We sell coding kits to primary schools and families, and already have the floor mats and an infrared handset.
We now need the floor robot that goes with them: a screen-free toy that drives the moves a child has keyed in.

1. Volume is 200,000 a year. Factory cost should stay under 9 euros, without cells and packing.
2. Users are five and up. The robot obeys our handset (infrared, 38 kHz) in sunlit rooms, shows each move's direction from above, plays tones, and stops at one press on top.
3. It can also follow a black line and notice an obstacle ahead. The child picks the mode on the robot.
4. It drives 150 mm mat squares and makes quarter turns on the spot, to within 5 mm a step and 3 degrees a turn.
5. Speed is 0.15 to 0.4 m/s, on fresh and on nearly spent cells. It climbs a 10 degree slope.
6. It drives on to a mat 1.5 mm thick.
7. It fits our storage tray: at most 145 wide, 95 deep and 80 mm high. Mass is at most 300 g without cells.
8. It runs on AAA cells, like the handset (up to 10.5 x 44.5 mm), down to 1.1 V each. They are reached only with a tool, and no loose fastener may get lost. A cell put in backwards does no harm.
9. A child may lean on the top with 150 N and press the stop control with 50 N. It survives falls from a 0.85 m table, being pushed along by hand and being held back while driving.
10. Retailers choose the colour of the front trim after the robot is closed, and it must not be opened again for this.
11. It must pass EN 71 and EN 62115.
12. We mould plastics and run assembly and packing lines. Regular suppliers do die casting, turning, presswork, cold heading, springs, circuit boards, motors, printing, painting and rubber.

---

**What the mat and the child demand**

1. **Load cases.** I aim at 250 g, or about 286 g with cells. The slope then asks 0.286 × 9.81 × sin 10° × 29 mm / 2 = 7 N mm of each 58 mm wheel. The hard case is a child leaning on the shell's edge, 46 mm from the middle, with the tyres centred at 57.5 mm. One wheel then takes (57.5 + 46) / 115 = 90% of 150 N, or 135 N.

**Turning inside one square**

2. **Two driven wheels and a ball.** A steered axle with one motor needs a turning circle, so it fails the turn on the spot. Two wheels on separate motors spin the robot about the middle of their 115 mm track. An 8 mm steel ball carries the tail and rolls any way without a swivel.

3. **Counting moves.** Steppers would count for themselves, but cost more than brushed size 130 motors with a moulded disc and a light gate. A 12-vane disc on the wheel axle would give an edge only every 182 / 24 = 7.6 mm, too coarse for 5 mm. On the second gear, which turns 52/12 times as fast, it gives one each 1.75 mm, or 1.75 degrees of a spin.

**Three cells, and where they lie**

4. **Number.** The infrared receiver works from 2.5 to 5.5 V. Two spent cells give 2.2 V and four fresh ones about 6.4 V. Three give 3.3 to 4.8 V.

5. **Place.** Flat in the floor, the bay would take 50 × 35 mm where the ball stands, and the tray allows only 9 mm more depth. So the cells lie across the robot, stacked upright behind a door in the rear wall, where their weight also loads the ball.

6. **Contacts.** Ribs stand about 0.4 mm proud of each plus contact. A cell's nib passes between them; a reversed cell's flat end stops on them, so the circuit should stay open.

7. **Door.** Two tabs hook behind the wall below, and one screw holds the top. Its thread is driven once through a smaller hole in the door, after which its thin neck floats there and the screw cannot fall out.

**Slow wheels from a fast, cheap motor**

8. **Reduction.** The motor is wound for 9,000 rpm unloaded at 4.5 V, as 6,000 would leave at most 0.15 m/s on spent cells. Three stages, 42/10 × 50/10 × 52/12 = 91:1, give 99 rpm and 0.3 m/s. Two stages would need gears of some 95 teeth, 48 mm across at module 0.5, hanging to 5 mm above the ground, below the shell's own underside at 6.5 mm. Larger wheels would lift them, but need a higher ratio and so larger gears still.

9. **Torque.** At 1 N mm from the motor and an assumed 77% efficiency, a wheel gets 70 N mm, ten times what the slope asks.

10. **Gearbox.** The housings are ABS. Cast zinc is about six times as dense, which the 300 g limit cannot spare. Shafts turn slowly, so greased moulded bores with 0.2 mm play replace bushes and save cost.

**Children hold wheels**

11. **Slip clutch.** A hand twisting a wheel with 500 N mm would put 500 / 13 = 38 N on the last mesh, or 38 / (4 × 0.5 × 0.3) = 63 MPa, about the strength of acetal. So four sprung arms in the output gear let go at an estimated 70 to 110 N mm. That limits the teeth to 8.5 N and 14 MPa. Locked on spent cells, the motor would bring 3.3 V / 4.4 ohm × 4.8 N mm/A × 70 = 250 N mm to the wheel, so the clutch slips first. Both motors then draw 2 × 110 / 70 / 4.8 = 0.65 A. Started at full voltage they would draw 2 A, twice what the mode switch is rated for, so the controller, not in the model yet, must raise their voltage gradually.

12. **Pushed while off.** The motors then generate about 4.5 / 0.3 = 15 V per m/s. A 5.1 V Zener diode behind the mode switch, not drawn, is to protect the controller. The clutches hold each motor to 110 / 91 / 4.8 = 0.25 A, so it must bear 2 × 0.25 × 5.1 = 2.6 W.

13. **Axle.** At the bearing's end, 135 N × 11.8 mm bends the 3 mm axle to 600 MPa. Mild steel would stay bent, so it is hardened to 35 HRC, which yields at about 900 MPa.

**Edges, dives and falls**

14. **Underside.** The ball's turret ends 0.8 mm above the ground. A 30 degree cone round it and a 20 degree keel ahead of it ride up a mat's edge. Two skids, 2.5 mm up, catch the nose after about 8 degrees of pitch.

15. **Wheel falls.** A ring on each wheel stands 0.7 mm from the shell at the seam, so a side blow lands on the wall and not only on the axle.

**A shell that closes over finished halves**

16. **Split.** The shells meet 37.5 mm up, across the door opening and above the axles. Bearing slots open upward, so a complete gearbox with its wheel drops in. Walls are 2.5 mm ABS.

17. **Roof.** The button closes its switch after 0.3 mm; its skirt lands on the board at 0.7 mm, before the switch bottoms at 1 mm. A dark, infrared-passing dome shields the receiver from daylight. Four lenses show direction.

18. **Trim.** Paint would need masking for every colour. A separate surround slides down two dovetail rails and snaps into the roof after the shells are closed.

**Making, at 200,000 a year**

- Shells, door, battery box, button, eyes, surround, wheels, gear cases: moulded ABS, with draft along the pull and openings placed on the seam where possible.
- Lenses and dome: moulded PC.
- Gears: acetal against nylon, so unlike plastics mesh. Clutches and the ball's cap are acetal too.
- Tyres: moulded TPE, stretched over the rims.
- Contacts: 0.4 mm steel, stamped and nickel-plated; springs coiled from 0.4 mm wire.
- Axles: headed from wire with one collar, knurled, hardened and plated.
- Bought: motors, switches, receiver, light gates, speaker, balls, pins, door screw and nut, and 16 equal thread-forming screws.

**Assembly**

1. Put ball, cap and line board in the lower shell.
2. Build each gearbox: pin, motor, pinion, gears, axle with clutch and output gear, cover, encoder disc, wheel. Drop it in and screw down its foot.
3. Fit nut and contacts to the battery box; add box and object board, and solder the leads to the line board.
4. Fit lenses, dome, eyes, button, speaker and main board to the upper shell.
5. Plug in the ribbon, close, and drive four screws from below.
6. Snap on the surround, test, and fit the door.

**Check against the brief**

- Volume: not shown. Moulding and stamping suit it; cavities, cycle times and line hours are to be worked out.
- Cost: not costed; parts and labour are to be priced against the 9 euros before tooling. Brushed motors, moulded gears and bearings, and one common screw serve it.
- Handset in sunlight, direction lights, tones, stop, choice of mode, line and obstacle: to be tested. Receiver, speaker, button and mode switch are drawn; the LEDs, line and obstacle sensors and controller must still be chosen and added.
- Step and turn: to be tested. Counting resolves 1.75 mm and 1.75 degrees; gear play adds to that.
- Speed: met unloaded, not shown under load. Fresh cells at 4.8 V give 0.3 × 4.8 / 4.5 = 0.32 m/s unloaded. At 3.3 V that is 0.3 × 3.3 / 4.5 = 0.22; load and motor driver may take 1 V before it falls to 0.15. On spent cells steps keep their length and take longer. A faster ratio on the slower motor would leave it little margin to slip the clutch on weak cells. The faster winding draws more current, so its speed and its power to slip the clutch are to be measured on spent cells.
- Slope: met on torque, 70 against 7 N mm; tyre grip to be tested.
- Mat edge: to be tested; the cone reaches 2.2 mm.
- Size: met, 132 × 86 × 72 mm against 145 × 95 × 80. Mass: 250 g is the aim against 300 g; it is to be added up with the boards' components, and weighed.
- Cells: tool and captive screw met, with a 2.5 mm thread behind a 2 mm hole. The largest cell, 10.5 × 44.5 mm, has a space of 10.6 × 45.1 mm between the ribs at its flat end and the plus contact; the 0.1 mm to spare across it is to be gauged on mouldings. A reversed cell stops only about 0.4 mm short of its contact, so this is to be tested, as is running at 1.1 V a cell.
- Leaning, button load and falls: to be tested. At 135 N the outer ABS axle bearing sees about 26 MPa on average, which is the point to watch. The peak at its outer end is to be worked out before release; if ABS can't bear it, the gear covers must be acetal.
- Pushing and holding: to be tested. Grease on the clutch may lower its slip to about 50 N mm.
- Trim: met. It also comes off by hand; the pull, an estimated 20 N, needs measuring.
- EN 71 and EN 62115: to be tested.

Two trade-offs remain. The low keel and skids suit mats and hard floors, not deep carpet. The short ribbon means the top must be held up, not laid down, while it is plugged in.

design.py (build123d, millimetres) builds the pieces and their assembly, and ends with product, the parts list, where each made piece names the folder of its shop programs. Its other words: bodies: what moves as one, the first standing still; joins: how the copies of a body hold; joints: a tree, each at 0 in the pose drawn; after: joints that move first; holds_by: the pair that keeps a setting, or hand, or load; loose: taken away before the rest moves; stops: copies that meet at the end of a range; couples: gears, screws, belts and cables; followers: pushed along until they touch; rolls: how it runs on the floor; cables: drawn only; order: each copy with the way it comes from, and how far; show: about six seconds of the product at work; slack: loose by nature, but captive; along: threaded on before the wire is fixed; carries: the load of its use; yearly: how many are made in a year; spec: the ratings, loads, sizes and flows of such a product; turn: leaves its place by turning; lead: screwed in along its way. Part 1 of 2:

FILE: design.py
import math
from functools import cache

from build123d import *


# Mouldings
WALL, THIN, RIB, PLAY, FLOAT = 2.5, 1.5, 1.2, 0.1, 0.2
DRAFT, RIB_DRAFT = 1, 0.5
SCREW_D, SCREW_L, PILOT_D, PILOT_L, CLEAR_D, BOSS_D = 2.6, 10, 2.15, 9, 2.9, 5.6

# Body; heights are above the floor
WIDTH, DEPTH, BOTTOM, TOP, TOP_R, BOTTOM_R, EDGE_R = 92, 83, 6.5, 68.5, 11, 8, 6
SEAM, DECK, ROOF = (BOTTOM + TOP) / 2, BOTTOM + WALL, TOP - WALL
LIP_H, LIP_PLAY, POST_Z, WELL_D, TALL_RIB = 2, 0.15, 53, 6.4, 1.85
BULKHEAD_Y, BULKHEAD_Z, BUTTRESS_Y, CLIP_X, CLIP_H = 1, 32, 21, 5, 5
POSTS = [(x, y) for x in (-35.5, 35.5) for y in (-31.5, 31.5)]  # shell screws, from below
SOCKET_D, SOCKET_H, SOCKETS = 5.2, 2.5, [(x, -31.5) for x in (-27, 27)]
SLOT_AT, SLOT_L, SLOT_W, SLOT_PITCH = (27.3, -14.5), 13.6, 1.5, 3.7
SPEAKER_AT, SPEAKER_D, SPEAKER_H, SPEAKER_Z = (27.3, -13.5), 23, 5, 64.5
HOOD_Y, HOOD_Z, HOOD_W, HOOD_T, HOOD_R, NOTCH_D = 28.5, 58, 98, 1.8, 15.5, 14.6
HOOK_X, HOOK_Y, HOOK_Z, HOOK_W, HOOK_TIP, BARB, BARB_RAMP = 30, 32, 58, 5.5, 3, 0.6, 0.4
RAIL_X, RAIL_W, RAIL_H, RAIL_PLAY, LEG_X, LEG_Y = 38.5, 5, 1.8, 0.15, 45.5, 40.5

# Roof
LENS_D, LENS_R, TAIL_R, TAIL_W = 7.4, 14.3, 8.3, 1.8
DOME_D, DOME_H, DOME_Y = 11.5, 3.5, 27.5
BUTTON_D, DISH_D, DISH_H = 9.8, 15, 1.4
BUTTON_Z, BUTTON_RIM, BUTTON_PLAY, STROKE, FLANGE, LENS_Z = 65, 13, 0.4, 0.7, 1.2, ROOF - FLOAT
DOME_SCREW_X, DOME_LIFT = 9.5, 0.3

# Face
EYE_X, EYE_Z, EYE_D, EYE_STUDS = 22, 48, 18, [(0, -5), (0, 5)]
STUD_D, STUD_HOLE, HEAD_D, HEAD_H = 2, 2.2, 3.6, 1
SENSOR_X, SENSOR_Y, SENSOR_Z, BAFFLE = 3.5, 34.5, 44, 2

# Boards
BOARD_T, TACT_H, TACT_BODY, TACT_TRAVEL = 1.6, 5, 3.5, 1
MAIN_SIZE, MAIN_Y, MAIN_Z = (52, 54), 5, 58
BUTTON_SCREWS, DOME_SCREWS = [(-9, -9), (9, -9)], [(-DOME_SCREW_X, DOME_Y), (DOME_SCREW_X, DOME_Y)]
MAIN_SCREWS = BUTTON_SCREWS + DOME_SCREWS
RECEIVER_LEGS, SPEAKER_PADS = [(2.54 * k, DOME_Y - 3.1) for k in (-1, 0, 1)], [(16, -19.5), (19, -19.5)]
LINE_SIZE, LINE_Y, LINE_Z = (34, 28), 17.5, 17
LINE_SCREWS, SWITCH_Y, SWITCH_H, THROW, REFLEX = [(-13, -2), (13, -2)], -4, 5, 4, [(x, 10) for x in (-3.4, -10.2, 3.4, 10.2)]
CELL_PADS, MOTOR_PADS = {side: (-side * 10, -11) for side in (1, -1)}, {side: [(-side * x, -11) for x in (3, 6)] for side in (1, -1)}
OBJECT_SIZE, OBJECT_PADS, ECHO_PADS = (24, 13), [(x, 4) for x in (3, 5.5, 8)], [(-15, y) for y in (5, 7.5, 10)]
WAYS, WAY_PITCH, PLUG_Y = 12, 1.5, 20  # JST ZH

# Battery bay, for IEC R03 (AAA) cells of 10.5 x 44.5
BAY_W, BAY_H, BAY_R, BAY_RIM, BAY_Z, EAR_W, EAR_UP = 50, 35, 2, 0.3, 34.5, 8.6, 21.7
BOX_Y, BOX_W, BOX_H, BOX_DEEP, CELL_PITCH, DIVIDER = -38.5, 49, 34.2, 11, 11.7, 1.1
PLATE_X, PLATE_T, PLATE_L = 24, 0.4, 10
PLATE_W, DIMPLE_D, DIMPLE_H, LUG_W, TAG_W, TAG_L = 10.4, 4.8, 0.8, 10.6, 2.4, 3
TAG_FLAT = PLATE_W / 2 + THIN + TAG_L + PLATE_T / 2
CELL_Y = BOX_Y + BOX_DEEP - PLATE_W / 2
WIRE_D, COIL_R, COIL_STEP, COIL_PITCHES = 0.4, 3.5, 0.25, [0.6, 0.7, *[2.3] * 5, 0.8, 0.7]  # a pitch each half turn
CRIMP_W, CRIMP_LAP = 1.5, 0.25
# Each crimp lug: its side, and the base coil's outer edge and top there
CRIMPS = [(1, COIL_R + WIRE_D / 2, WIRE_D + COIL_PITCHES[0] / 4), (-1, COIL_R - COIL_STEP + WIRE_D / 2, WIRE_D + COIL_PITCHES[0] / 2 + COIL_PITCHES[1] / 4)]
DOOR_T, DOOR_PAD, DOOR_GAP, DOOR_BOSS, TAB_X, TAB_W = 1.8, 0.8, 0.2, 1.7, 13, 8
DOOR_AT, DOOR_TURN = (5.3, -83), 178
DOOR_THREAD, DOOR_PITCH, NUT_AF, NUT_H = 2.5, 0.45, 5, 2  # ISO 4032 M2.5
NUT_DEEP, DOOR_SCREW_L, NECK_L, DOOR_WELL, DOOR_WEB = DOOR_BOSS + 2.5, 8, 4.5, 1.7, 1

# Running gear
AXLE_Y, AXLE_Z, TYRE_X, TYRE_W, TYRE_BORE, TREAD_H = 11.5, 29, 49, 17, 50, 0.3
RIM_D, TYRE_WALL, STRETCH, BUMPER_D, BUMPER_GAP = 53, 2, 0.8, 16, 0.7
GRIP = 0.08  # interference of a hub on its shaft, before a knurl adds 0.15
AXLE_D, AXLE_L, AXLE_LEVEL, AXLE_POINT, COLLAR_D, COLLAR_H = 3, 30, -3, 0.3, 4.5, 1
KNURLS = [(8.6, 11.6), (21, 29)]  # under the clutch and the wheel
CASTER_Y, TURRET_D = -32, 11.6
BALL_D, BALL_BORE, TURRET_TOP = 8, 8.4, BAY_Z - BOX_H / 2 - 2 * THIN
MOUTH_D, MOUTH_Z, TURRET_SLOPE, KEEL_SLOPE = 6.6, 0.8, 30, 20
SKID_X, SKID_Y, SKID_Z, SKID_R = 24, 30, 2.5, 7

# Gearbox, drawn about the axle with z outward from the case's floor; 91:1 gives 300 mm/s
MODULE, SHIFT, BACKLASH = 0.5, 0.3, 0.1
SMALL, LARGE, LEVELS = (10, 10, 12), (42, 50, 52), (5, 1, 4.3)  # each mesh's teeth, and its wheel's height
FACE, OUTPUT_FACE, PINION_L, HUB_D = 2, 4, 4, 5
CENTRES = [MODULE * (small + large) / 2 for small, large in zip(SMALL, LARGE)]
SPREAD = 10 * math.tau / (SMALL[2] + LARGE[2])  # whole pitches, so that a tooth meets a gap
SECOND_AT = (-CENTRES[2] * math.cos(SPREAD), CENTRES[2] * math.sin(SPREAD))
FIRST_AT = (SECOND_AT[0] - CENTRES[1], SECOND_AT[1])
MOTOR_AT = (FIRST_AT[0], FIRST_AT[1] - CENTRES[0])
CASE_X, CASE_H, GEAR_ROOM, CASE_SCREWS = 32, 9.2, 14, [(7, 17), (-33.8, -9.3)]
CUP_D, CUP_H, GEAR_TOP = 7.8, 2.3, CASE_H - FLOAT
PIN_D, PIN_L, PIN_LEVEL, PIN_GRIP, BEARING_D, BEARING_L = 2, 14, -3.5, 0.03, 7, 4.5
FOOT_X, FOOT_Y, FOOT_Z = 25, 14, 17
MOTOR_D, MOTOR_FLAT, MOTOR_L, MOTOR_TAG, MOTOR_BOSS, SHAFT_L, SHAFT_OUT = 20.1, 15.1, 25, 7, 6.15, 38, 9.4  # size 130
SLEEVE_L, SLEEVE_PLAY, CRUSH = 14, 0.5, 0.05

# Slip clutch in the output gear: it lets go at 70 to 110 N mm
CLUTCH_R, CLUTCH_H, CLUTCH_LEVEL, ARM_T = 9.8, 3, LEVELS[2] + RIB + PLAY, 1.6
NOTCHES, NOSE_R, NOSE_H, PRELOAD = 12, 3, 0.4, 0.1
GATE_WELL_Z = GEAR_TOP - CLUTCH_LEVEL - 0.7

# Encoder on the second gear: an edge passes its light gate each 1.75 mm of travel
JOURNAL_D, JOURNAL_LEVEL, STUB_D, STUB_FLAT, STUB_L = 3.6, -7, 2.8, 1, 6
DISC_X, DISC_D, VANES, VANE_R, VANE_GAP = LENS_R, 16, 12, 4.3, 1.3

# Tread: three panels of tracks and ring pads, as (across, along), twice round
TRACK_W, PAD_D, PAD_HOLE, TREAD_TURN = 0.9, 2.7, 1, {1: 122, -1: 3}
TREAD = [
    ([[(-0.3, 14), (-6.6, 6), (-6.6, -11.5)], [(3, 14.3), (-5.1, 4.5), (-5.1, -7.4)], [(7, 14.2), (6.2, 14.2), (-0.9, 5.5), (-0.9, -3.7), (-1.9, -5)],
      [(-3, -1), (-3.4, -7.4)], [(-4.3, -7.4), (6.6, -7.4), (6.6, -2.3)], [(4.2, -7.4), (4.2, 1.7)], [(-2, -10), (7, -10)], [(0.2, -12.4), (7, -12.4)]],
     [(-0.3, 14), (3, 14.3), (-3, -1), (-4.3, -7.4), (6.4, -2.3), (4.2, 1.7), (-2, -10), (0.2, -12.4), (-6.1, -11.5)]),
    ([[(7, -13), (-3.6, -13), (-3.6, -7), (-6, -4.5)], [(6.4, -10), (3.2, -5.3), (-0.3, -5.3), (-5.8, 0.8), (-5.8, 14)],
      [(7, -6.5), (3, -1.3), (3, 9), (1, 11), (1, 14.5)], [(7, -3), (5, -0.3), (5, 11), (6.8, 13)], [(-0.9, 0), (-3.4, 2.8), (-3.4, 10.5)], [(-1, 5), (-1, 14.5)]],
     [(6.4, -10.3), (0, 0), (-1, 5), (-3.4, 10.5)]),
    ([[(7, 15), (3, 15), (1.5, 13.3), (1.5, -14)], [(-3.4, 14.5), (-0.5, 11), (-0.5, -14)], [(4.8, 11), (4.8, -4), (7, -6.5)],
      [(-2.6, 8), (-2.6, -2), (-5, -5), (-5, -11)], [(-5.6, 9), (-5.6, 0)]],
     [(-3.4, 14.5), (4.8, 11), (-5, -11), (-5.6, 9), (5, -11)]),
]


def prism(z0, z1, mode=Mode.ADD, draft=RIB_DRAFT):
    """Draws the pending sketch from height z0 to z1, narrowing by the draft."""
    body = extrude(amount=abs(z1 - z0), taper=draft, mode=Mode.PRIVATE)
    add(Pos(Z=z0) * (body if z1 > z0 else body.mirror(Plane.XY)), mode=mode)


def posts(spots, d, z0, z1, mode=Mode.ADD, draft=RIB_DRAFT):
    high = abs(z1 - z0)
    with Locations((0, 0, (z0 + z1) / 2)), Locations(*spots):
        if draft:
            Cone(d / 2, d / 2 - high * math.tan(math.radians(draft)), high, rotation=(180 * (z1 < z0), 0, 0), mode=mode)
        else:
            Cylinder(d / 2, high, mode=mode)


def bores(spots, d, z0, z1, draft=0):
    posts(spots, d, z0, z1, Mode.SUBTRACT, draft)


def ribs(spots, x, y, z0, z1, mode=Mode.ADD, draft=RIB_DRAFT):
    with BuildSketch() as plan, Locations(*spots):
        Rectangle(x, y)
    add(plan.sketch)
    prism(z0, z1, mode, draft)


def pair(x, y=0):
    return [(-x, y), (x, y)]


CENTRE, CASTER, GATES = [(0, 0)], [(0, CASTER_Y)], pair(DISC_X, AXLE_Y + SECOND_AT[0])
BOX = Pos(0, BOX_Y, BAY_Z) * Rot(X=90)
LENSES = [Rot(Z=turn) * Pos(Y=LENS_R) for turn in range(0, 360, 90)]


@cache
def hull(grow=0, past=0, lower=False, width=None, corner=None):
    """Half the body as a solid, grown all round and run on past the seam."""
    flare = 2 * (grow + past * math.tan(math.radians(DRAFT)))
    with BuildPart() as half:
        ribs(CENTRE, width or WIDTH + flare, DEPTH + flare, SEAM - past, TOP + grow, draft=DRAFT)
        fillet(half.edges().group_by(Axis.Z)[-1].filter_by(Axis.Y), corner or (BOTTOM_R if lower else TOP_R) + grow)
        ends = half.faces().sort_by(Axis.Y)
        fillet((ends[0].edges() + ends[-1].edges()).filter_by_position(Axis.Z, SEAM + 1, 2 * TOP), EDGE_R + grow)
    return half.part.mirror(Plane.XY.offset(SEAM)) if lower else half.part


def door_outline(gap=0):
    with BuildSketch() as outline:
        x, y = BAY_W / 2 - gap, BAY_H / 2 - gap
        side = [(x - 0.2, -y), (x, SEAM - BAY_Z), (x - 0.15, y)]  # drafted from the seam
        Polygon(*side, *[(-u, v) for u, v in side[::-1]], align=None)
        fillet(outline.vertices().filter_by(lambda v: abs(v.Y) > y / 2), BAY_R - gap)
        SlotCenterPoint((0, BAY_H / 4), (0, EAR_UP), EAR_W - 2 * gap)
        fillet(outline.vertices().sort_by_distance((0, BAY_H / 2))[:2], 1 + gap)
    return outline.sketch


def open_bay(shell):
    """The door's opening in the rear wall, with a rounded rim."""
    extrude(BOX * door_outline(), 2 * WALL, mode=Mode.SUBTRACT)
    fillet(shell.edges(Select.LAST).filter_by(lambda e: e.center().Y < 0.5 - DEPTH / 2 and abs(e.center().Z - SEAM) > 1), BAY_RIM)


def face_holes():  # for the sensors and the eyes' studs
    with BuildSketch(Plane.XZ.offset(WALL + 1 - DEPTH / 2)) as holes:
        with Locations(*pair(SENSOR_X, SENSOR_Z)):
            Circle(2)
        with Locations(*pair(EYE_X, EYE_Z)), Locations(*EYE_STUDS):
            Circle(STUD_HOLE / 2)
    return holes.sketch


def box_seat(z0, z1):
    """Ribs that cradle the battery box against the rear wall"""
    ribs(pair(18.5, BOX_Y + 7), THIN, 18.5, z0, z1)
    ribs(pair(24, SOCKETS[0][1]), 11, THIN, z0, z1)
    with Locations(BOX):
        Box(BOX_W + 2 * (THIN + PLAY), BOX_H + 2 * (THIN + PLAY), 2 * (BOX_DEEP + THIN + FLOAT), mode=Mode.SUBTRACT)


def inside_lip(play, z0, z1, mode):
    with BuildSketch() as plan:
        RectangleRounded(WIDTH - WALL + play, DEPTH - WALL + play, EDGE_R - (WALL - play) / 2)
    add(plan.sketch)
    prism(z0, z1, mode, 0)


def bearing_seats():
    with Locations((0, AXLE_Y, AXLE_Z)):
        Cylinder(BEARING_D / 2 + PLAY, 2 * WIDTH, rotation=(0, 90, 0), mode=Mode.SUBTRACT)


def rails(grow=0):
    """Upright dovetails on the nose, on which the surround's legs slide"""
    with BuildSketch() as plan:
        with Locations(*pair(RAIL_X, DEPTH / 2 + RAIL_H)):
            Trapezoid(RAIL_W, RAIL_H + 1, 60, rotation=180, align=(Align.CENTER, Align.MIN))
        fillet(plan.vertices().group_by(Axis.Y)[-1], 0.4)
        if grow:
            offset(amount=grow, kind=Kind.INTERSECTION)
    return plan.sketch


def make_upper_shell():
    root = ROOF + 0.5
    with BuildPart() as shell:
        # Box seat, ribs behind the door's nut, catches for the surround's hooks
        box_seat(root, BAY_Z + BOX_H / 2 - 2)
        ribs(pair((CLEAR_D + THIN) / 2, BOX_Y + NUT_DEEP + NUT_H + FLOAT + 4), THIN, 8, root, BAY_Z + EAR_UP - 2)
        ribs(pair(HOOK_X + 2, HOOK_Y), 4, THIN, root, HOOK_Z)
        # Ribs that hold the object board and the gearboxes down, bosses and speaker ring
        ribs([(0, SENSOR_Y + 3.2)], THIN, 7, root, SENSOR_Z + OBJECT_SIZE[1] / 2 + FLOAT)
        ribs(pair(WIDTH / 2 - 6.5, BULKHEAD_Y), 13, THIN, root, AXLE_Z + SECOND_AT[1] + GEAR_ROOM + THIN + PLAY)
        posts(POSTS, BOSS_D, root, POST_Z)
        posts(BUTTON_SCREWS, BOSS_D, root, MAIN_Z)
        posts(DOME_SCREWS, BOSS_D, root, MAIN_Z + DOME_LIFT + FLANGE)
        posts(SOCKETS, SOCKET_D + 2 * RIB, root, TOP - SOCKET_H - THIN)
        posts(CENTRE, DISH_D, root, BUTTON_Z + BUTTON_PLAY)
        posts([SPEAKER_AT], SPEAKER_D + 2 * RIB, root, SPEAKER_Z - 2)
        bores([SPEAKER_AT], SPEAKER_D + 2 * PLAY, SPEAKER_Z - 2, SPEAKER_Z)
        bores([SPEAKER_AT], SPEAKER_D - 2, SPEAKER_Z, root)
        add(hull(-WALL / 4), mode=Mode.INTERSECT)
        add(hull() - hull(-WALL, LIP_H))
        add(rails())
        prism(SEAM, HOOD_Z)
        inside_lip(2 * LIP_PLAY, SEAM, SEAM + LIP_H + FLOAT, Mode.SUBTRACT)
        ribs(pair((WIDTH - WALL) / 2, AXLE_Y), THIN, BEARING_D - 2 * PLAY, SEAM + LIP_H + 1, AXLE_Z + 2.5)  # tongues on the bearings
        bearing_seats()
        bores(POSTS, PILOT_D, POST_Z, ROOF, RIB_DRAFT)
        bores(MAIN_SCREWS, PILOT_D, MAIN_Z, MAIN_Z + PILOT_L, RIB_DRAFT)
        open_bay(shell)
        extrude(face_holes(), -2 * WALL, mode=Mode.SUBTRACT)
        # Blind sockets and sound slots
        bores(SOCKETS, SOCKET_D, TOP, TOP - SOCKET_H)
        with BuildSketch(), Locations(SLOT_AT), GridLocations(0, SLOT_PITCH, 1, 3):
            SlotOverall(SLOT_L, SLOT_W)
        prism(TOP, ROOF, Mode.SUBTRACT, 0)
        fillet([edge for rim in shell.faces().sort_by(Axis.Z)[-1].inner_wires() for edge in rim.edges()], 0.35)
        ribs(pair(HOOK_X - WALL / 2, HOOK_Y), WALL, HOOK_W + 2 * FLOAT, TOP, ROOF, Mode.SUBTRACT, 0)  # for the hooks
        # Lens, dome and button openings
        with BuildSketch():
            with Locations(*LENSES):
                add(lens_outline(PLAY))
            with Locations((0, DOME_Y)):
                Circle(DOME_D / 2 + PLAY)
            Circle(BUTTON_D / 2 + 0.15)
        prism(TOP, BUTTON_Z, Mode.SUBTRACT, 0)
        with Locations((0, 0, TOP - DISH_H / 2)):
            Cone(BUTTON_D / 2, DISH_D / 2, DISH_H, mode=Mode.SUBTRACT)
    return shell.part


def runners():
    """A keel that leads the caster over edges, and two skids that keep the nose from diving"""
    run = (DECK - MOUTH_Z) / math.tan(math.radians(KEEL_SLOPE))
    heel = CASTER_Y + MOUTH_D / 2
    with BuildPart() as blades:
        ribs([(0, heel + run / 2), *pair(SKID_X, SKID_Y)], TALL_RIB, run, BOTTOM + THIN, 0, draft=DRAFT)
        with BuildSketch(Plane.YZ):
            Polygon((heel, MOUTH_Z), (heel + run, DECK), (heel, DECK), align=None)
            with Locations((SKID_Y, SKID_Z + SKID_R)):
                Circle(SKID_R)
        extrude(amount=WIDTH, both=True, mode=Mode.INTERSECT)
    return blades.part

def make_lower_shell():
    root, case_back = DECK - 0.5, CASE_X - THIN
    motor_y, motor_z = AXLE_Y + MOTOR_AT[0], AXLE_Z + MOTOR_AT[1]
    line_bosses = [(x, LINE_Y + y) for x, y in LINE_SCREWS]
    with BuildPart() as shell:
        # Object board's slot, open upward, and its baffle
        for spots, thick in (([(0, SENSOR_Y + 1.8)], BAFFLE), (pair((OBJECT_SIZE[0] + TALL_RIB) / 2, SENSOR_Y + 1.8), TALL_RIB)):
            ribs(spots, thick, 7.2, root, SENSOR_Z + 3)
        ribs(pair(OBJECT_SIZE[0] / 2, SENSOR_Y - 0.8), 2 * TALL_RIB, TALL_RIB, root, SENSOR_Z + 3)
        ribs([(0, SENSOR_Y + BOARD_T / 2)], OBJECT_SIZE[0] + 2 * FLOAT, BOARD_T + FLOAT, SENSOR_Z - OBJECT_SIZE[1] / 2, POST_Z, Mode.SUBTRACT, -RIB_DRAFT)
        ribs([(0, DEPTH / 2)], WIDTH, 2 * WALL + 1, POST_Z, SEAM + LIP_H, Mode.SUBTRACT)
        # Bulkhead and buttresses behind the gearboxes, with two slits that clip the leads
        ribs([(0, BULKHEAD_Y)], 2 * case_back, TALL_RIB, root, BULKHEAD_Z)
        ribs(pair(case_back - 5, BUTTRESS_Y), 10, TALL_RIB, root, BULKHEAD_Z)
        ribs(pair(CLIP_X, BULKHEAD_Y), RIB, WALL, BULKHEAD_Z, BULKHEAD_Z - CLIP_H, Mode.SUBTRACT)
        # Wall between the motors' tags, stop behind their ends, saddles
        ribs([(0, BULKHEAD_Y - 10)], TALL_RIB, 20, root, motor_z + MOTOR_D / 2)
        ribs([(0, motor_y - 6.5)], 2 * (case_back - MOTOR_L), TALL_RIB, root, motor_z + MOTOR_D / 2)
        ribs(pair(case_back - SLEEVE_L + 2, motor_y), THIN, 10, root, motor_z - MOTOR_D / 2 - SLEEVE_PLAY - THIN)
        # Box seat, gussets and bosses
        box_seat(root, BAY_Z - BOX_H / 2 + 2)
        ribs(pair(FOOT_X, FOOT_Y), THIN, 2 * (BUTTRESS_Y - FOOT_Y), root, FOOT_Z - 3)
        posts(POSTS, WELL_D + 2 * RIB, root, POST_Z)
        posts(pair(FOOT_X, FOOT_Y), BOSS_D, root, FOOT_Z)
        posts(line_bosses, BOSS_D, root, LINE_Z)
        add(hull(-WALL / 4, POST_Z - SEAM, True), mode=Mode.INTERSECT)
        with BuildPart() as tub:
            add(hull(lower=True))
            inside_lip(0, SEAM, SEAM + LIP_H, Mode.ADD)
            add(hull(-WALL, LIP_H, True), mode=Mode.SUBTRACT)
            chamfer(tub.faces().filter_by(Plane.XY).filter_by_position(Axis.Z, SEAM - PLAY, SEAM + PLAY)[0].outer_wire().edges(), 0.15)
        ribs(pair(WIDTH / 2, AXLE_Y), 3 * WALL, BEARING_D + 0.45, SEAM + LIP_H, AXLE_Z, Mode.SUBTRACT)
        bearing_seats()
        open_bay(shell)
        # Screw holes, sensor windows and switch slot
        bores(POSTS, WELL_D, BOTTOM, POST_Z - WALL, RIB_DRAFT)
        bores(POSTS, CLEAR_D, POST_Z - WALL, POST_Z)
        bores(pair(FOOT_X, FOOT_Y), PILOT_D, FOOT_Z, FOOT_Z - PILOT_L, RIB_DRAFT)
        bores(line_bosses, PILOT_D, LINE_Z, LINE_Z - PILOT_L, RIB_DRAFT)
        bores([(x, LINE_Y + y) for x, y in REFLEX], 5.5, BOTTOM, DECK)
        ribs([(0, LINE_Y + SWITCH_Y)], THROW + 4, 4, DECK, BOTTOM, Mode.SUBTRACT)
        # Caster turret; its underside slopes all round, so that it rides up an edge of 2 mm
        shoulder = MOUTH_Z + (TURRET_D - MOUTH_D) / 2 * math.tan(math.radians(TURRET_SLOPE))
        posts(CASTER, TURRET_D, root, TURRET_TOP)
        posts(CASTER, TURRET_D, shoulder, root, draft=-RIB_DRAFT)
        posts(CASTER, TURRET_D, shoulder, MOUTH_Z, draft=90 - TURRET_SLOPE)
        add(runners())
        with Locations((0, CASTER_Y, BALL_D / 2)):
            Sphere(BALL_BORE / 2, arc_size2=0, align=None, mode=Mode.SUBTRACT)
        bores(CASTER, BALL_BORE, BALL_D / 2, TURRET_TOP, -RIB_DRAFT)
        bores(CASTER, MOUTH_D + FLOAT, 0, BALL_D)
    return shell.part


def surround_openings():
    """Room for the wheels behind the surround's legs, and for the face between them"""
    with BuildPart() as room:
        ribs(CENTRE, 2 * WIDTH, 2 * LEG_Y, SEAM, HOOD_Z)
        ribs(pair(LEG_X + EDGE_R), 2 * EDGE_R, 2 * DEPTH, SEAM, HOOD_Z)
        with BuildSketch(Plane.XZ) as face:
            with Locations((0, SEAM)):
                Trapezoid(2 * EYE_X + EYE_D + 8, 2 * (TOP - EDGE_R - 1 - SEAM), 88)
            fillet(face.vertices(), EDGE_R)
        extrude(amount=-DEPTH)
    return room.part


def make_surround():
    with BuildPart() as surround:
        add(hull(HOOD_T, width=HOOD_W, corner=HOOD_R))
        add(hull(PLAY, LIP_H), mode=Mode.SUBTRACT)
        with BuildSketch() as behind:
            with Locations((0, HOOD_Y)):
                Rectangle(2 * WIDTH, DEPTH, align=(Align.CENTER, Align.MAX))
            with Locations((0, DOME_Y)):
                Circle(NOTCH_D / 2)
            fillet(behind.vertices().sort_by_distance((0, DOME_Y))[:2], 1.5)
        prism(TOP + WALL, SEAM, Mode.SUBTRACT)
        add(surround_openings(), mode=Mode.SUBTRACT)
        brim = surround.edges().filter_by(lambda e: e.center().Y < DOME_Y + NOTCH_D / 2 + PLAY and min(hull().distance_to(e @ t) for t in (0, 0.5, 1)) > 1)
        fillet(brim.filter_by(Axis.Y, reverse=True), 0.8)
        # A channel down each leg takes the shell's rail
        with BuildSketch(), Locations(*pair(RAIL_X, DEPTH / 2 + FLOAT)):
            RectangleRounded(RAIL_W + 2 * RIB, RAIL_H + RIB, 0.8, align=(Align.CENTER, Align.MIN))
        prism(SEAM, HOOD_Z + THIN)
        add(rails(RAIL_PLAY))
        prism(SEAM, HOOD_Z + FLOAT, Mode.SUBTRACT)
        # Hooks that snap through the roof; their sloped backs let go at a pull of about 20 N
        ribs(pair(HOOK_X - THIN / 2, HOOK_Y), THIN, HOOK_W, TOP + PLAY, HOOK_Z - HOOK_TIP)
        with BuildSketch(Plane.XZ.offset(-HOOK_Y)):
            with Locations((HOOK_X, HOOK_Z)):
                Polygon((-FLOAT, FLOAT), (-FLOAT, -HOOK_TIP), (BARB, -1), (BARB, -BARB_RAMP), align=None)
            mirror(about=Plane.YZ)
        extrude(amount=HOOK_W / 2 - FLOAT, both=True)
    return surround.part


def lens_outline(play=0):
    with BuildSketch() as outline:
        Circle(LENS_D / 2 + play)
        Rectangle(TAIL_W + 2 * play, LENS_R - TAIL_R + play, align=(Align.CENTER, Align.MAX))
        fillet(outline.vertices().group_by(Axis.Y)[0], 0.4)
    return outline.sketch


def make_lens():
    high = TOP - LENS_Z
    with BuildPart() as lens:
        extrude(lens_outline(), high)
        with Locations((0, 0, high - 0.2)):
            Cone(LENS_D / 2 - RIB, LENS_D / 2 - 0.6, 0.4, mode=Mode.SUBTRACT)
        # A flange under the roof and a tube that stands on the main board
        posts(CENTRE, LENS_D + 2, 0, -FLANGE)
        posts(CENTRE, LENS_D + 0.4, -FLANGE, MAIN_Z - LENS_Z, draft=DRAFT)
        bores(CENTRE, LENS_D - 2 * RIB, MAIN_Z - LENS_Z, high - THIN, DRAFT)
    return lens.part


def make_dome():
    high = TOP - MAIN_Z
    with BuildPart() as dome:
        # The flange is screwed to the roof's bosses, and two pads keep it off the board
        with BuildSketch(Plane.XY.offset(DOME_LIFT)):
            RectangleRounded(2 * DOME_SCREW_X + BOSS_D + 1, DOME_D + 1, 4)
        extrude(amount=FLANGE)
        posts(pair(DOME_SCREW_X), BOSS_D, DOME_LIFT, 0)
        bores(pair(DOME_SCREW_X), CLEAR_D, 0, high)
        for inset, mode in ((0, Mode.ADD), (RIB, Mode.SUBTRACT)):
            with BuildSketch(Plane.XZ):
                with BuildLine():
                    r, top = DOME_D / 2 - inset, high + DOME_H - inset
                    Polyline((0, top), (0, DOME_LIFT), (r + 0.15, DOME_LIFT), (r, high - inset / 4))
                    TangentArc((0, top), (r, high - inset / 4), tangent=(1, 0))
                make_face()
            revolve(mode=mode)
    return dome.part


def make_button():
    high = TOP - BUTTON_Z + 0.2
    with BuildPart() as button:
        posts(CENTRE, BUTTON_D, 0, high)
        fillet(button.edges().sort_by(Axis.Z)[-1], 0.9)
        # Stem, and a skirt that lands on the board before the switch bottoms
        hem = MAIN_Z + STROKE - BUTTON_Z
        posts(CENTRE, BUTTON_RIM, 0, hem)
        bores(CENTRE, BUTTON_RIM - 2 * RIB, hem, -FLANGE, DRAFT)
        bores(CENTRE, BUTTON_D - 2 * RIB, -FLANGE, high - THIN, DRAFT)
        posts(CENTRE, 2.5, high - THIN, MAIN_Z + TACT_H - BUTTON_Z)
    return button.part


def make_eye(staked=True):
    with BuildPart() as eye:
        posts(CENTRE, EYE_D, 0, THIN, draft=DRAFT)
        fillet(eye.edges().sort_by(Axis.Z)[-1], 0.6)
        posts(CENTRE, EYE_D / 2, THIN, THIN + 0.5, draft=45)
        posts(EYE_STUDS, STUD_D, 0, -WALL if staked else -WALL - HEAD_H * (HEAD_D / STUD_D) ** 2, draft=0)
        if staked:
            posts(EYE_STUDS, HEAD_D, -WALL, -WALL - HEAD_H, draft=0)
    return eye.part


def ledge_slots():
    """Slots for the door's tabs, and a notch between them."""
    with BuildPart() as slots:
        ribs(pair(TAB_X, -BOX_H / 2), TAB_W + 0.6, 4, 0, -2.4)
        with Locations((0, -BOX_H / 2, 0.5)):
            Cylinder(1, 4, rotation=(90, 0, 0))
    return slots.part


def make_battery_box():
    floor, back = -BOX_DEEP, -BOX_DEEP - THIN
    rib_x = PLATE_X - PLATE_T - (RIB + PLAY) / 2
    cells = (-CELL_PITCH, 0, CELL_PITCH)
    with BuildPart() as box:
        with BuildSketch():
            RectangleRounded(BOX_W + 2 * THIN, BOX_H + 2 * THIN, BAY_R)
        prism(0, back)
        with BuildSketch():
            SlotCenterPoint((0, EAR_UP / 2), (0, EAR_UP), LUG_W)
        prism(0, -NUT_DEEP - NUT_H)
        with BuildSketch():
            RectangleRounded(BOX_W, BOX_H, 0.5)
        prism(0, floor, Mode.SUBTRACT)
        # Dividers with finger notches; each stops short where a bridge passes
        ribs([(side, -side * CELL_PITCH / 2) for side in (-1, 1)], 2 * rib_x + 2, DIVIDER, floor, 0)
        with BuildSketch(Plane.XZ) as notch:
            Polygon((-14.5, 1), (-9.5, -5), (9.5, -5), (14.5, 1), align=None)
            fillet(notch.vertices().group_by(Axis.Y)[0], 2)
        extrude(amount=CELL_PITCH, both=True, mode=Mode.SUBTRACT)
        fillet([e for e in box.edges(Select.LAST).filter_by(Axis.Y).group_by(Axis.Z)[-1] if abs(e.center().X) < 15], 2)
        # Ribs before the contact plates, bevelled toward each cell; pads behind the plates, slits for their tags
        with BuildPart():
            ribs(GridLocations(2 * rib_x, CELL_PITCH, 2, 2), RIB, 3.8, floor, 0)
            ribs(GridLocations(2 * rib_x, BOX_H - 1, 2, 2), RIB, 2.4, floor, 0)
            ribs([(0, y) for y in cells], 2 * BOX_W, CELL_PITCH - THIN, 0, -2, Mode.SUBTRACT, 40)
        ribs([spot for y in cells for spot in pair(PLATE_X + 0.5, y)], 1, 5, floor, -0.5)
        ribs([(side * (PLATE_X - 0.5), side * y) for side in (-1, 1) for y in (-CELL_PITCH, 0)], 1, TAG_W + 0.3, floor, back, Mode.SUBTRACT, 0)
        # Lower ledge, with two pips under the door's edge
        add(ledge_slots(), mode=Mode.SUBTRACT)
        ribs(pair(19.3, -BOX_H / 2 - 0.2), 1, 0.35, 0, DOOR_PAD)
        # Seat for the door's boss; the nut is pressed into a pocket behind it
        bores([(0, EAR_UP)], EAR_W - 0.8, 0, -DOOR_BOSS, 3)
        bores([(0, EAR_UP)], EAR_W - 0.3, 0, -0.5, 45)
        bores([(0, EAR_UP)], CLEAR_D, 0, back)
        with BuildSketch(), Locations((0, EAR_UP)):
            RegularPolygon((NUT_AF - GRIP) / 2, 6, major_radius=False)
        prism(-NUT_DEEP, -NUT_DEEP - NUT_H, Mode.SUBTRACT, 0)
    return box.part


def make_door():
    ledge, half_w, half_h = DOOR_T + DOOR_PAD, BAY_W / 2 - DOOR_GAP, BAY_H / 2 - DOOR_GAP
    with BuildPart() as door:
        extrude(door_outline(DOOR_GAP), DOOR_T)
        posts([(0, EAR_UP)], EAR_W - 1.2, DOOR_T, ledge + DOOR_BOSS, draft=3)
        fillet(door.edges().sort_by(Axis.Z)[-1], 0.7)
        bores([(0, EAR_UP)], 5.2, 0, DOOR_WELL)
        bores([(0, EAR_UP)], CLEAR_D + FLOAT, ledge + DOOR_BOSS, DOOR_WELL + DOOR_WEB, 3)  # the thread draws back into it
        bores([(0, EAR_UP)], 0.8 * DOOR_THREAD, 0, ledge + DOOR_BOSS)  # loose on the screw's neck, too small for its thread
        # Corner ribs
        with BuildSketch():
            with Locations(*pair(half_w - 0.8, half_h - 3.6)):
                Rectangle(1, 5.6)
            with Locations(*pair(half_w - 2, half_h - 0.8)):
                Rectangle(2.4, 1)
        prism(DOOR_T, ledge, draft=0)
        # Tabs that hook behind the shell
        for x in (-TAB_X, TAB_X):
            with BuildSketch(Plane.YZ.offset(x)) as tab:
                with Locations((-half_h, DOOR_T)):
                    Polygon((0, 0), (RIB, 0), (RIB, 2), (-2.6, 2), (-2.6, DOOR_PAD + PLAY), (0, DOOR_PAD + PLAY), align=None)
                fillet(tab.vertices().group_by(Axis.Y)[-1], 0.7)
            extrude(amount=TAB_W / 2, both=True)
        bores(pair(TAB_X, 4.8 - half_h), 5.6, DOOR_T, DOOR_T - 0.15)  # ejector pads
    return door.part


def dimple(x, z=0):
    with BuildPart() as boss:
        posts([(x, 0)], DIMPLE_D + z / 2, z, z + DIMPLE_H, draft=60)
    return boss.part


def lug_length(high):
    """A crimp lug laid flat, from its root to its tip: two quarter bends, the rise between them and the lap."""
    return math.pi * PLATE_T + high - PLATE_T + CRIMP_LAP - PLATE_T / 2


def contact(spring_at=None, dimple_at=None, folded=True):
    """A plate with a tag under its first cell, crimp lugs for a spring and a dimple for a cell's plus pole."""
    cells = [x for x in (spring_at, dimple_at) if x is not None]
    drop = PLATE_W / 2 + THIN + PLATE_T
    with BuildPart() as plate:
        with BuildSketch(), Locations((sum(cells) / 2, 0)):
            RectangleRounded(abs(sum(cells)) + PLATE_L, PLATE_W, 1)
        extrude(amount=PLATE_T)
        with BuildSketch(Plane.YZ * Pos(Y=PLATE_T / 2)):
            with BuildLine():
                if folded:
                    FilletPolyline((-PLATE_W / 2, 0), (-drop, 0), (-drop, -TAG_L), radius=PLATE_T)
                else:
                    Line((-PLATE_W / 2, 0), (-TAG_FLAT, 0))
            trace(line_width=PLATE_T)
        extrude(amount=TAG_W / 2, both=True)
        if dimple_at is not None:
            add(dimple(dimple_at, PLATE_T))
            add(dimple(dimple_at), mode=Mode.SUBTRACT)
        # The die cuts a slot round each lug and stands it up; its tip is then curled over the base coil
        for side, reach, high in CRIMPS if spring_at is not None else ():
            place, stand = Pos(spring_at) * Rot(Z=90 * side), reach + PLATE_T / 2
            root = reach + 2 * PLATE_T
            with Locations(place * Pos(root)):
                Box(lug_length(high) + 1.5 * PLATE_T, CRIMP_W + 2 * PLATE_T, 2 * PLATE_T, align=(Align.MAX, Align.CENTER, Align.CENTER), mode=Mode.SUBTRACT)
            with BuildSketch(Plane(place * Pos(Z=PLATE_T / 2) * Rot(X=90))):
                with BuildLine():
                    tip = [(stand, high + PLATE_T), (reach - CRIMP_LAP, high + PLATE_T)] if folded else [(stand, lug_length(high) + PLATE_T * (1 - math.pi / 2))]
                    FilletPolyline((root + PLAY, 0), (stand, 0), *tip, radius=PLATE_T)
                trace(line_width=PLATE_T)
            extrude(amount=CRIMP_W / 2, both=True)
    return plate.part


def make_plus_terminal(folded=True):
    return contact(None, 0, folded)


def make_minus_terminal(folded=True):
    return contact(0, None, folded)


def make_right_bridge(folded=True):
    return contact(-CELL_PITCH, 0, folded)


def make_left_bridge(folded=True):
    return contact(0, -CELL_PITCH, folded)


def make_contact_spring():
    """A cell squeezes it to 1.9 mm, with 4 N."""
    points = [Vector(COIL_R, 0, WIRE_D / 2)]
    for k, pitch in enumerate(COIL_PITCHES):
        arm = Vector((COIL_R - k * COIL_STEP) * (-1) ** k, 0)
        points += [points[-1] - arm + arm.rotate(Axis.Z, turn) + (0, 0, pitch * turn / 360) for turn in range(30, 181, 30)]
    with BuildPart() as spring:
        with BuildLine():
            path = Spline(points)
        with BuildSketch(Plane(path @ 0, z_dir=path % 0)):
            Circle(WIRE_D / 2)
        sweep()
    return spring.part


def make_wheel():
    face, hub_end = TYRE_W - TYRE_WALL, WIDTH / 2 + BUMPER_GAP - TYRE_X
    axle_end = CASE_X + AXLE_LEVEL + AXLE_L - TYRE_X  # the axle bottoms in the bore
    with BuildPart() as wheel:
        posts(CENTRE, RIM_D, TYRE_WALL, face, draft=DRAFT)
        chamfer(wheel.edges().sort_by(Axis.Z)[-1], 0.5)
        bores(CENTRE, RIM_D - 2 * THIN, TYRE_WALL, face - THIN, DRAFT)
        # Hub, ribs and spoke relief
        with BuildSketch(), PolarLocations(RIM_D / 4, 6):
            Rectangle(RIM_D / 2 - THIN, RIB)
        prism(face - THIN, face - 6)
        with BuildPart():  # a fall on the wheel lands this ring on the shell's wall
            posts(CENTRE, BUMPER_D, face - THIN, hub_end, draft=DRAFT)
            bores(CENTRE, BUMPER_D - 2 * THIN, hub_end, face - THIN, DRAFT)
        posts(CENTRE, BEARING_D, face - THIN, hub_end)
        bores(CENTRE, AXLE_D + 2 * FLOAT, hub_end, 0, 3)
        bores(CENTRE, AXLE_D - GRIP / 2, 0, axle_end)
        posts(CENTRE, TYRE_BORE - 0.6, face, face + 0.8, draft=10)
        with BuildSketch() as fields:
            Circle(TYRE_BORE / 2 - 2.5)
            Circle(BUMPER_D / 2 + 1, mode=Mode.SUBTRACT)
            with PolarLocations(TYRE_BORE / 4, 6):
                Rectangle(TYRE_BORE / 2, 3, mode=Mode.SUBTRACT)
            fillet(fields.vertices(), 1)
        prism(face + 0.8, face, Mode.SUBTRACT, 10)
        bores(CENTRE, AXLE_D + 1, face + 0.8, axle_end + THIN, DRAFT)
    return wheel.part


def tread_panel(tracks, pads):
    """One panel of circuit tread, seen along its middle radius."""
    def flat(point):
        return Vector(AXLE_Z * math.sin(point[1] / AXLE_Z), point[0])

    with BuildSketch() as panel:
        for track in tracks:
            for a, b in zip(track, track[1:]):
                SlotCenterPoint((flat(a) + flat(b)) / 2, flat(b), TRACK_W)
        with Locations(*map(flat, pads)):
            Circle(PAD_D / 2)
            Circle(PAD_HOLE / 2, mode=Mode.SUBTRACT)
    return panel.sketch


def make_tyre():
    with BuildPart() as tyre:
        for k, panel in enumerate(TREAD * 2):
            extrude(Rot(Z=60 * k) * Plane.YZ.offset(TYRE_BORE / 2).location * Pos(Y=TYRE_W / 2) * tread_panel(*panel), AXLE_Z / 2)
        posts(CENTRE, 2 * AXLE_Z, 0, TYRE_W, Mode.INTERSECT, 0)
        with BuildSketch(Plane.XZ) as section:
            with Locations((TYRE_BORE / 2, 0)):
                Rectangle(AXLE_Z - TREAD_H - TYRE_BORE / 2, TYRE_W, align=Align.MIN)
            fillet(section.vertices(), 0.7)
        revolve()
        bores(CENTRE, RIM_D - STRETCH, TYRE_WALL, TYRE_W - TYRE_WALL, DRAFT)  # stretched over the rim
    return tyre.part

def teeth(count, z0, z1):
    """20 degree involute teeth: a pinion has a tooth on x, a wheel a gap."""
    shift, phase = (SHIFT, 0) if count in SMALL else (-SHIFT, 0.5)
    angle, pitch_r, step = math.radians(20), MODULE * count / 2, 360 / count
    base, tip, root = pitch_r * math.cos(angle), pitch_r + MODULE * (1 + shift), pitch_r - MODULE * (1.25 - shift)
    foot = max(base, root + 0.25 * MODULE)
    thick = MODULE * (math.pi / 2 + 2 * shift * math.tan(angle)) - BACKLASH / 2

    def flank(r, k, side):
        roll = math.acos(base / r)
        half = thick / (2 * pitch_r) + math.tan(angle) - angle - math.tan(roll) + roll
        return Vector(r, 0).rotate(Axis.Z, (k + phase) * step + side * math.degrees(half))

    with BuildSketch(Plane.XY.offset(z0)) as outline:
        with BuildLine():
            for k in range(count):
                for side in (-1, 1):
                    ThreePointArc([flank(r, k, side) for r in (foot, (foot + tip) / 2, tip)])
                Line(flank(tip, k, -1), flank(tip, k, 1))
                ThreePointArc(flank(foot, k, 1), Vector(root, 0).rotate(Axis.Z, (k + phase + 0.5) * step), flank(foot, k + 1, -1))
        make_face()
    extrude(outline.sketch, z1 - z0, dir=(0, 0, 1))


def lead_in(spots, d, z, way=1):
    """A chamfer at the mouth of a bore that runs up (1) or down (-1) from z."""
    bores(spots, d + 0.6, z, z + way * 0.5, 45)


def make_pinion():  # pressed on until the ram meets the shaft's end
    with BuildPart() as pinion:
        teeth(SMALL[0], 0, PINION_L)
        bores(CENTRE, PIN_D - GRIP, 0, PINION_L)
        lead_in(CENTRE, PIN_D - GRIP, 0)
    return pinion.part


def make_first_gear():
    with BuildPart() as gear:
        teeth(SMALL[1], FLOAT, LEVELS[0])
        teeth(LARGE[0], LEVELS[0], LEVELS[0] + FACE)
        bores(CENTRE, PIN_D + 2 * PLAY, 0, CASE_H)
    return gear.part


def stub_outline(grip=0):
    with BuildSketch() as outline:
        Circle((STUB_D - grip) / 2)
        with Locations((0, STUB_FLAT)):
            Rectangle(STUB_D, STUB_D, align=(Align.CENTER, Align.MIN), mode=Mode.SUBTRACT)
    return outline.sketch


def make_second_gear():  # its inner journal runs on through the case and carries the encoder disc
    end = CASE_H + THIN - FLOAT
    with BuildPart() as gear:
        teeth(LARGE[1], LEVELS[1], LEVELS[1] + FACE)
        teeth(SMALL[2], LEVELS[1] + FACE, GEAR_TOP)
        posts(CENTRE, JOURNAL_D, GEAR_TOP, end)
        posts(CENTRE, BOSS_D, LEVELS[1], FLOAT)
        posts(CENTRE, JOURNAL_D, FLOAT, JOURNAL_LEVEL)
        extrude(Pos(Z=JOURNAL_LEVEL) * stub_outline(), -STUB_L)
        bores(CENTRE, JOURNAL_D / 2, end, LEVELS[1], RIB_DRAFT)
    return gear.part


def make_encoder_disc():  # pressed up to the journal's shoulder
    shoulder = CASE_X + JOURNAL_LEVEL - DISC_X
    with BuildPart() as disc:
        with BuildSketch():
            Circle(DISC_D / 2)
            with PolarLocations(VANE_R, VANES):
                Rectangle(DISC_D, VANE_GAP, align=(Align.MIN, Align.CENTER), mode=Mode.SUBTRACT)
        extrude(amount=RIB / 2, both=True)
        posts(CENTRE, HUB_D + FLOAT, 0, shoulder)
        extrude(stub_outline(GRIP / 2), shoulder, mode=Mode.SUBTRACT)
        bores(CENTRE, STUB_D + FLOAT, -RIB, shoulder - STUB_L, RIB_DRAFT)
    return disc.part


def make_output_gear():  # loose on the axle, which it drives through the clutch
    with BuildPart() as gear:
        teeth(LARGE[2], LEVELS[2], LEVELS[2] + OUTPUT_FACE)
        with BuildSketch(Plane.XY.offset(LEVELS[2] + RIB)):
            Circle(CLUTCH_R)
            with PolarLocations(CLUTCH_R + NOSE_H - NOSE_R, NOTCHES, 180 / NOTCHES):
                Circle(NOSE_R)
        extrude(amount=OUTPUT_FACE, mode=Mode.SUBTRACT)
        posts(CENTRE, HUB_D, LEVELS[2], FLOAT)
        bores(CENTRE, AXLE_D + 2 * PLAY, 0, CASE_H)
    return gear.part


def make_clutch():  # pressed on the axle's knurl, up to its collar
    """Four springy arms, two to each way of turning, press their noses into the output gear's notches."""
    rim = CLUTCH_R - 0.3
    with BuildPart() as clutch:
        with BuildSketch():
            Circle(rim)
            with PolarLocations(0, 2), PolarLocations(CLUTCH_R + NOSE_H + PRELOAD - NOSE_R, 2, -180 / NOTCHES, 720 / NOTCHES):
                Circle(NOSE_R)
            Circle(rim - ARM_T, mode=Mode.SUBTRACT)
            Rectangle(4 * rim, RIB, mode=Mode.SUBTRACT)
            Rectangle(FACE, 2 * rim - ARM_T)
        extrude(amount=CLUTCH_H)
        fillet(clutch.edges().filter_by(Axis.Z).filter_by(lambda e: abs(abs(e.center().X) - FACE / 2) < PLAY), 0.6)
        posts(CENTRE, BEARING_D, 0, GEAR_TOP - CLUTCH_LEVEL)
        bores(CENTRE, AXLE_D - GRIP, 0, CASE_H)
        lead_in(CENTRE, AXLE_D - GRIP, GEAR_TOP - CLUTCH_LEVEL, -1)
        # A well sinks the gate's vestige under the hub's thrust face
        ribs([(BEARING_D / 2, 0)], BEARING_D - COLLAR_D, FACE, GEAR_TOP - CLUTCH_LEVEL, GATE_WELL_Z, Mode.SUBTRACT)
    return clutch.part


def make_axle():
    """Its two knurls are drawn plain"""
    with BuildPart() as axle:
        posts(CENTRE, AXLE_D, 0, AXLE_L, draft=0)
        chamfer(axle.edges().filter_by(GeomType.CIRCLE), AXLE_POINT)
        posts(CENTRE, COLLAR_D, GEAR_TOP - AXLE_LEVEL, GEAR_TOP - AXLE_LEVEL + COLLAR_H, draft=0)
    return axle.part


def case_outline(reach, ear_d=0):
    rear = FIRST_AT[0] + MODULE * (LARGE[2] - LARGE[0]) / 2
    with BuildSketch() as outline:
        Polygon((rear, 0), (0, 0), SECOND_AT, (rear, FIRST_AT[1]), align=None)
        offset(amount=reach)
        if ear_d:
            with Locations(*CASE_SCREWS):
                Circle(ear_d / 2)
    return outline.sketch


def motor_outline(grow=0):
    with BuildSketch() as outline:
        Circle(MOTOR_D / 2 + grow)
        Rectangle(MOTOR_FLAT + 2 * grow, 2 * MOTOR_D, mode=Mode.INTERSECT)
    return outline.sketch


@cache
def make_right_case():
    mouth, pilot_end = -THIN - SLEEVE_L, CASE_H - CUP_H - PILOT_L - FLOAT
    with BuildPart() as case:
        add(case_outline(GEAR_ROOM + THIN, BOSS_D))
        prism(CASE_H, -THIN, draft=DRAFT)
        add(case_outline(GEAR_ROOM) - [Pos(at) * Face(Wire.make_circle(BOSS_D / 2)) for at in CASE_SCREWS])
        prism(CASE_H, 0, Mode.SUBTRACT, DRAFT)
        # Motor sleeve for cans up to 20.4 x 15.4, with four pointed crush ribs and a pilot for the bearing boss
        add(Pos(MOTOR_AT) * motor_outline(SLEEVE_PLAY + THIN))
        prism(-THIN, mouth, draft=DRAFT)
        posts([FIRST_AT], HUB_D, -THIN, PIN_LEVEL - RIB)
        posts(CASE_SCREWS, HUB_D, -THIN, pilot_end - RIB)
        add(Pos(MOTOR_AT) * motor_outline(SLEEVE_PLAY))
        prism(mouth, -THIN, Mode.SUBTRACT, DRAFT)
        grips = [Vector(MOTOR_AT) + edge @ 0.5 for edge in motor_outline(RIB / 2 - CRUSH).edges()]
        posts(grips, RIB, -THIN, mouth + 2, draft=0)
        posts(grips, RIB, mouth + 2, mouth + 0.5, draft=20)
        bores([MOTOR_AT], MOTOR_BOSS + PLAY, 0, -THIN)
        # Seat of the first gear's pin; the axle's bore is open for an anvil while the wheel is pressed on
        bores([FIRST_AT], PIN_D - PIN_GRIP, 0, PIN_LEVEL)
        for at, d, level in (((0, 0), AXLE_D, AXLE_LEVEL), (SECOND_AT, JOURNAL_D, JOURNAL_LEVEL + 0.5)):
            posts([at], d + 2 * THIN, -THIN, level)
            bores([at], d + 2 * PLAY, 0, level, RIB_DRAFT)
        # Slotted foot
        foot = (FOOT_Y - AXLE_Y, FOOT_Z - AXLE_Z + WALL / 2)
        ribs([foot], 8, WALL, -THIN, FOOT_X - CASE_X - 3)
        with BuildSketch(Plane.XZ.offset(-foot[1])), Locations((foot[0], FOOT_X - CASE_X - 2)):
            SlotCenterToCenter(4, CLEAR_D, rotation=90)
        extrude(amount=WALL, both=True, mode=Mode.SUBTRACT)
        bores(CASE_SCREWS, CUP_D + 2 * PLAY, CASE_H, CASE_H - CUP_H)
        bores(CASE_SCREWS, PILOT_D, CASE_H - CUP_H, pilot_end, RIB_DRAFT)
    return case.part


@cache
def make_right_cover():
    thrust = LEVELS[0] + FACE + FLOAT - CASE_H
    with BuildPart() as cover:
        add(case_outline(GEAR_ROOM + THIN, CUP_D))
        prism(0, THIN)
        posts(CENTRE, BEARING_D, THIN, BEARING_L)
        bores(CENTRE, AXLE_D + 2 * PLAY, 0, BEARING_L)
        bores(CENTRE, COLLAR_D + 2 * FLOAT, 0, COLLAR_H)
        # A boss round the pin takes the first gear's thrust, and keeps the gate on its web clear
        posts([FIRST_AT], HUB_D, 0, thrust)
        for at, d, mouth in ((FIRST_AT, PIN_D + PLAY / 2, thrust), (SECOND_AT, JOURNAL_D + 2 * PLAY, 0)):
            bores([at], d, mouth, THIN)
            lead_in([at], d, mouth)
        # Cups sink the screw heads clear of the shell's wall
        posts(CASE_SCREWS, CUP_D, 0, -CUP_H)
        bores(CASE_SCREWS, CUP_D - 2 * RIB, THIN, THIN - CUP_H)
        bores(CASE_SCREWS, CLEAR_D, 0, -CUP_H)
    return cover.part


def make_left_case():
    return mirror(make_right_case(), Plane.YZ)


def make_left_cover():
    return mirror(make_right_cover(), Plane.YZ)


def make_caster_cap():  # held down by the battery box
    high = TURRET_TOP - BALL_D
    with BuildPart() as cap:
        posts(CENTRE, BALL_BORE, high, 0)
        chamfer(cap.edges().sort_by(Axis.Z)[0], 0.4)
        posts(CENTRE, TURRET_D, high, high + THIN)
        bores(CENTRE, BALL_BORE - 2 * THIN, high + THIN, THIN, DRAFT)
    return cap.part


def board(size, screws=(), middle=0):
    with BuildPart() as laminate:
        with BuildSketch():
            with Locations((0, middle)):
                Rectangle(*size)
            for at in screws:
                with Locations(at):
                    Circle(CLEAR_D / 2, mode=Mode.SUBTRACT)
        extrude(amount=BOARD_T)
    return laminate.part


def make_main_board():
    return board(MAIN_SIZE, MAIN_SCREWS, MAIN_Y)


def make_line_board():
    return board(LINE_SIZE, LINE_SCREWS)


def make_object_board():
    return board(OBJECT_SIZE)


# Bought parts
def make_motor():
    with BuildPart() as motor:
        extrude(motor_outline(), -MOTOR_L)
        posts(CENTRE, 10, -MOTOR_L, -MOTOR_L - 2.3, draft=0)
        posts(CENTRE, MOTOR_BOSS, 0, 1.7, draft=0)
        ribs([(0, -MOTOR_TAG), (0, MOTOR_TAG)], 2, 0.4, -MOTOR_L, -MOTOR_L - 2, draft=0)
        bores(CENTRE, PIN_D + 0.05, SHAFT_OUT, SHAFT_OUT - SHAFT_L)
    return motor.part


def rod(d, length):
    with BuildPart() as pin:
        posts(CENTRE, d, 0, length, draft=0)
        chamfer(pin.edges().filter_by(GeomType.CIRCLE), 0.2)
    return pin.part


def make_motor_shaft():
    """The knurl under the pinion is drawn plain"""
    return rod(PIN_D, SHAFT_L)


def make_gear_pin():
    return rod(PIN_D, PIN_L)


def pan_head(d, high):
    with BuildPart() as head:
        posts(CENTRE, d, 0, high, draft=0)
        fillet(head.edges().sort_by(Axis.Z)[-1], 1)
        for size in ((2.6, 0.6), (0.6, 2.6)):
            ribs(CENTRE, *size, high, high - 1.2, Mode.SUBTRACT, 0)
    return head.part


def make_screw():
    with BuildPart() as screw:
        add(pan_head(4.9, 2.1))
        posts(CENTRE, SCREW_D, 0, 2 - SCREW_L, draft=0)
        posts(CENTRE, SCREW_D, 2 - SCREW_L, -SCREW_L, draft=27)
    return screw.part


def make_door_screw():
    with BuildPart() as screw:
        add(pan_head(4.5, DOOR_WELL))
        posts(CENTRE, 1.8, 0, -NECK_L, draft=0)
        posts(CENTRE, DOOR_THREAD, -NECK_L, -DOOR_SCREW_L, draft=0)
        chamfer(screw.edges().sort_by(Axis.Z)[0], 0.3)
    return screw.part


def make_door_nut():
    with BuildPart() as nut:
        with BuildSketch():
            RegularPolygon(NUT_AF / 2, 6, major_radius=False)
            Circle(DOOR_THREAD / 2, mode=Mode.SUBTRACT)
        extrude(amount=NUT_H)
    return nut.part


def make_ball():
    with BuildPart() as ball:
        Sphere(BALL_D / 2)
    return ball.part


def make_speaker():
    with BuildPart() as speaker:
        posts(CENTRE, SPEAKER_D, 0, -SPEAKER_H / 2, draft=0)
        posts(CENTRE, SPEAKER_D / 2, 0, -SPEAKER_H, draft=0)
        bores(CENTRE, SPEAKER_D - 3, 0, -0.6)
    return speaker.part


def make_tact_switch():
    with BuildPart() as switch:
        ribs(CENTRE, 6, 6, 0, TACT_BODY, draft=0)
        bores(CENTRE, 3.6, TACT_BODY, 1)
    return switch.part


def make_tact_plunger():
    with BuildPart() as plunger:
        posts(CENTRE, 3.5, 1 + TACT_TRAVEL, TACT_H, draft=0)
    return plunger.part


def make_receiver():  # its legs hold the lens above the roof, inside the dome
    high = TOP - MAIN_Z
    with BuildPart() as receiver:
        ribs([(0, DOME_Y + 0.3)], 5, 6, high - 2.5, high, draft=0)
        with Locations((0, DOME_Y, high)):
            Sphere(2)
        ribs(RECEIVER_LEGS, 0.5, 0.4, 0, high - 1.2, draft=0)
        ribs([(x, y + 0.5) for x, y in RECEIVER_LEGS], 0.5, 1, high - 1.6, high - 1.2, draft=0)
    return receiver.part


def make_light_gate():
    with BuildPart() as gate:
        ribs(CENTRE, 13, 6, 0, -10.8, draft=0)
        ribs(CENTRE, 5, 6, -2.8, -10.8, Mode.SUBTRACT, 0)
    return gate.part


def make_mode_switch():
    with BuildPart() as switch:
        ribs(CENTRE, 13, 7, 0, SWITCH_H, draft=0)
        ribs(CENTRE, 3 + THROW, 3.1, SWITCH_H, 1, Mode.SUBTRACT, 0)
    return switch.part
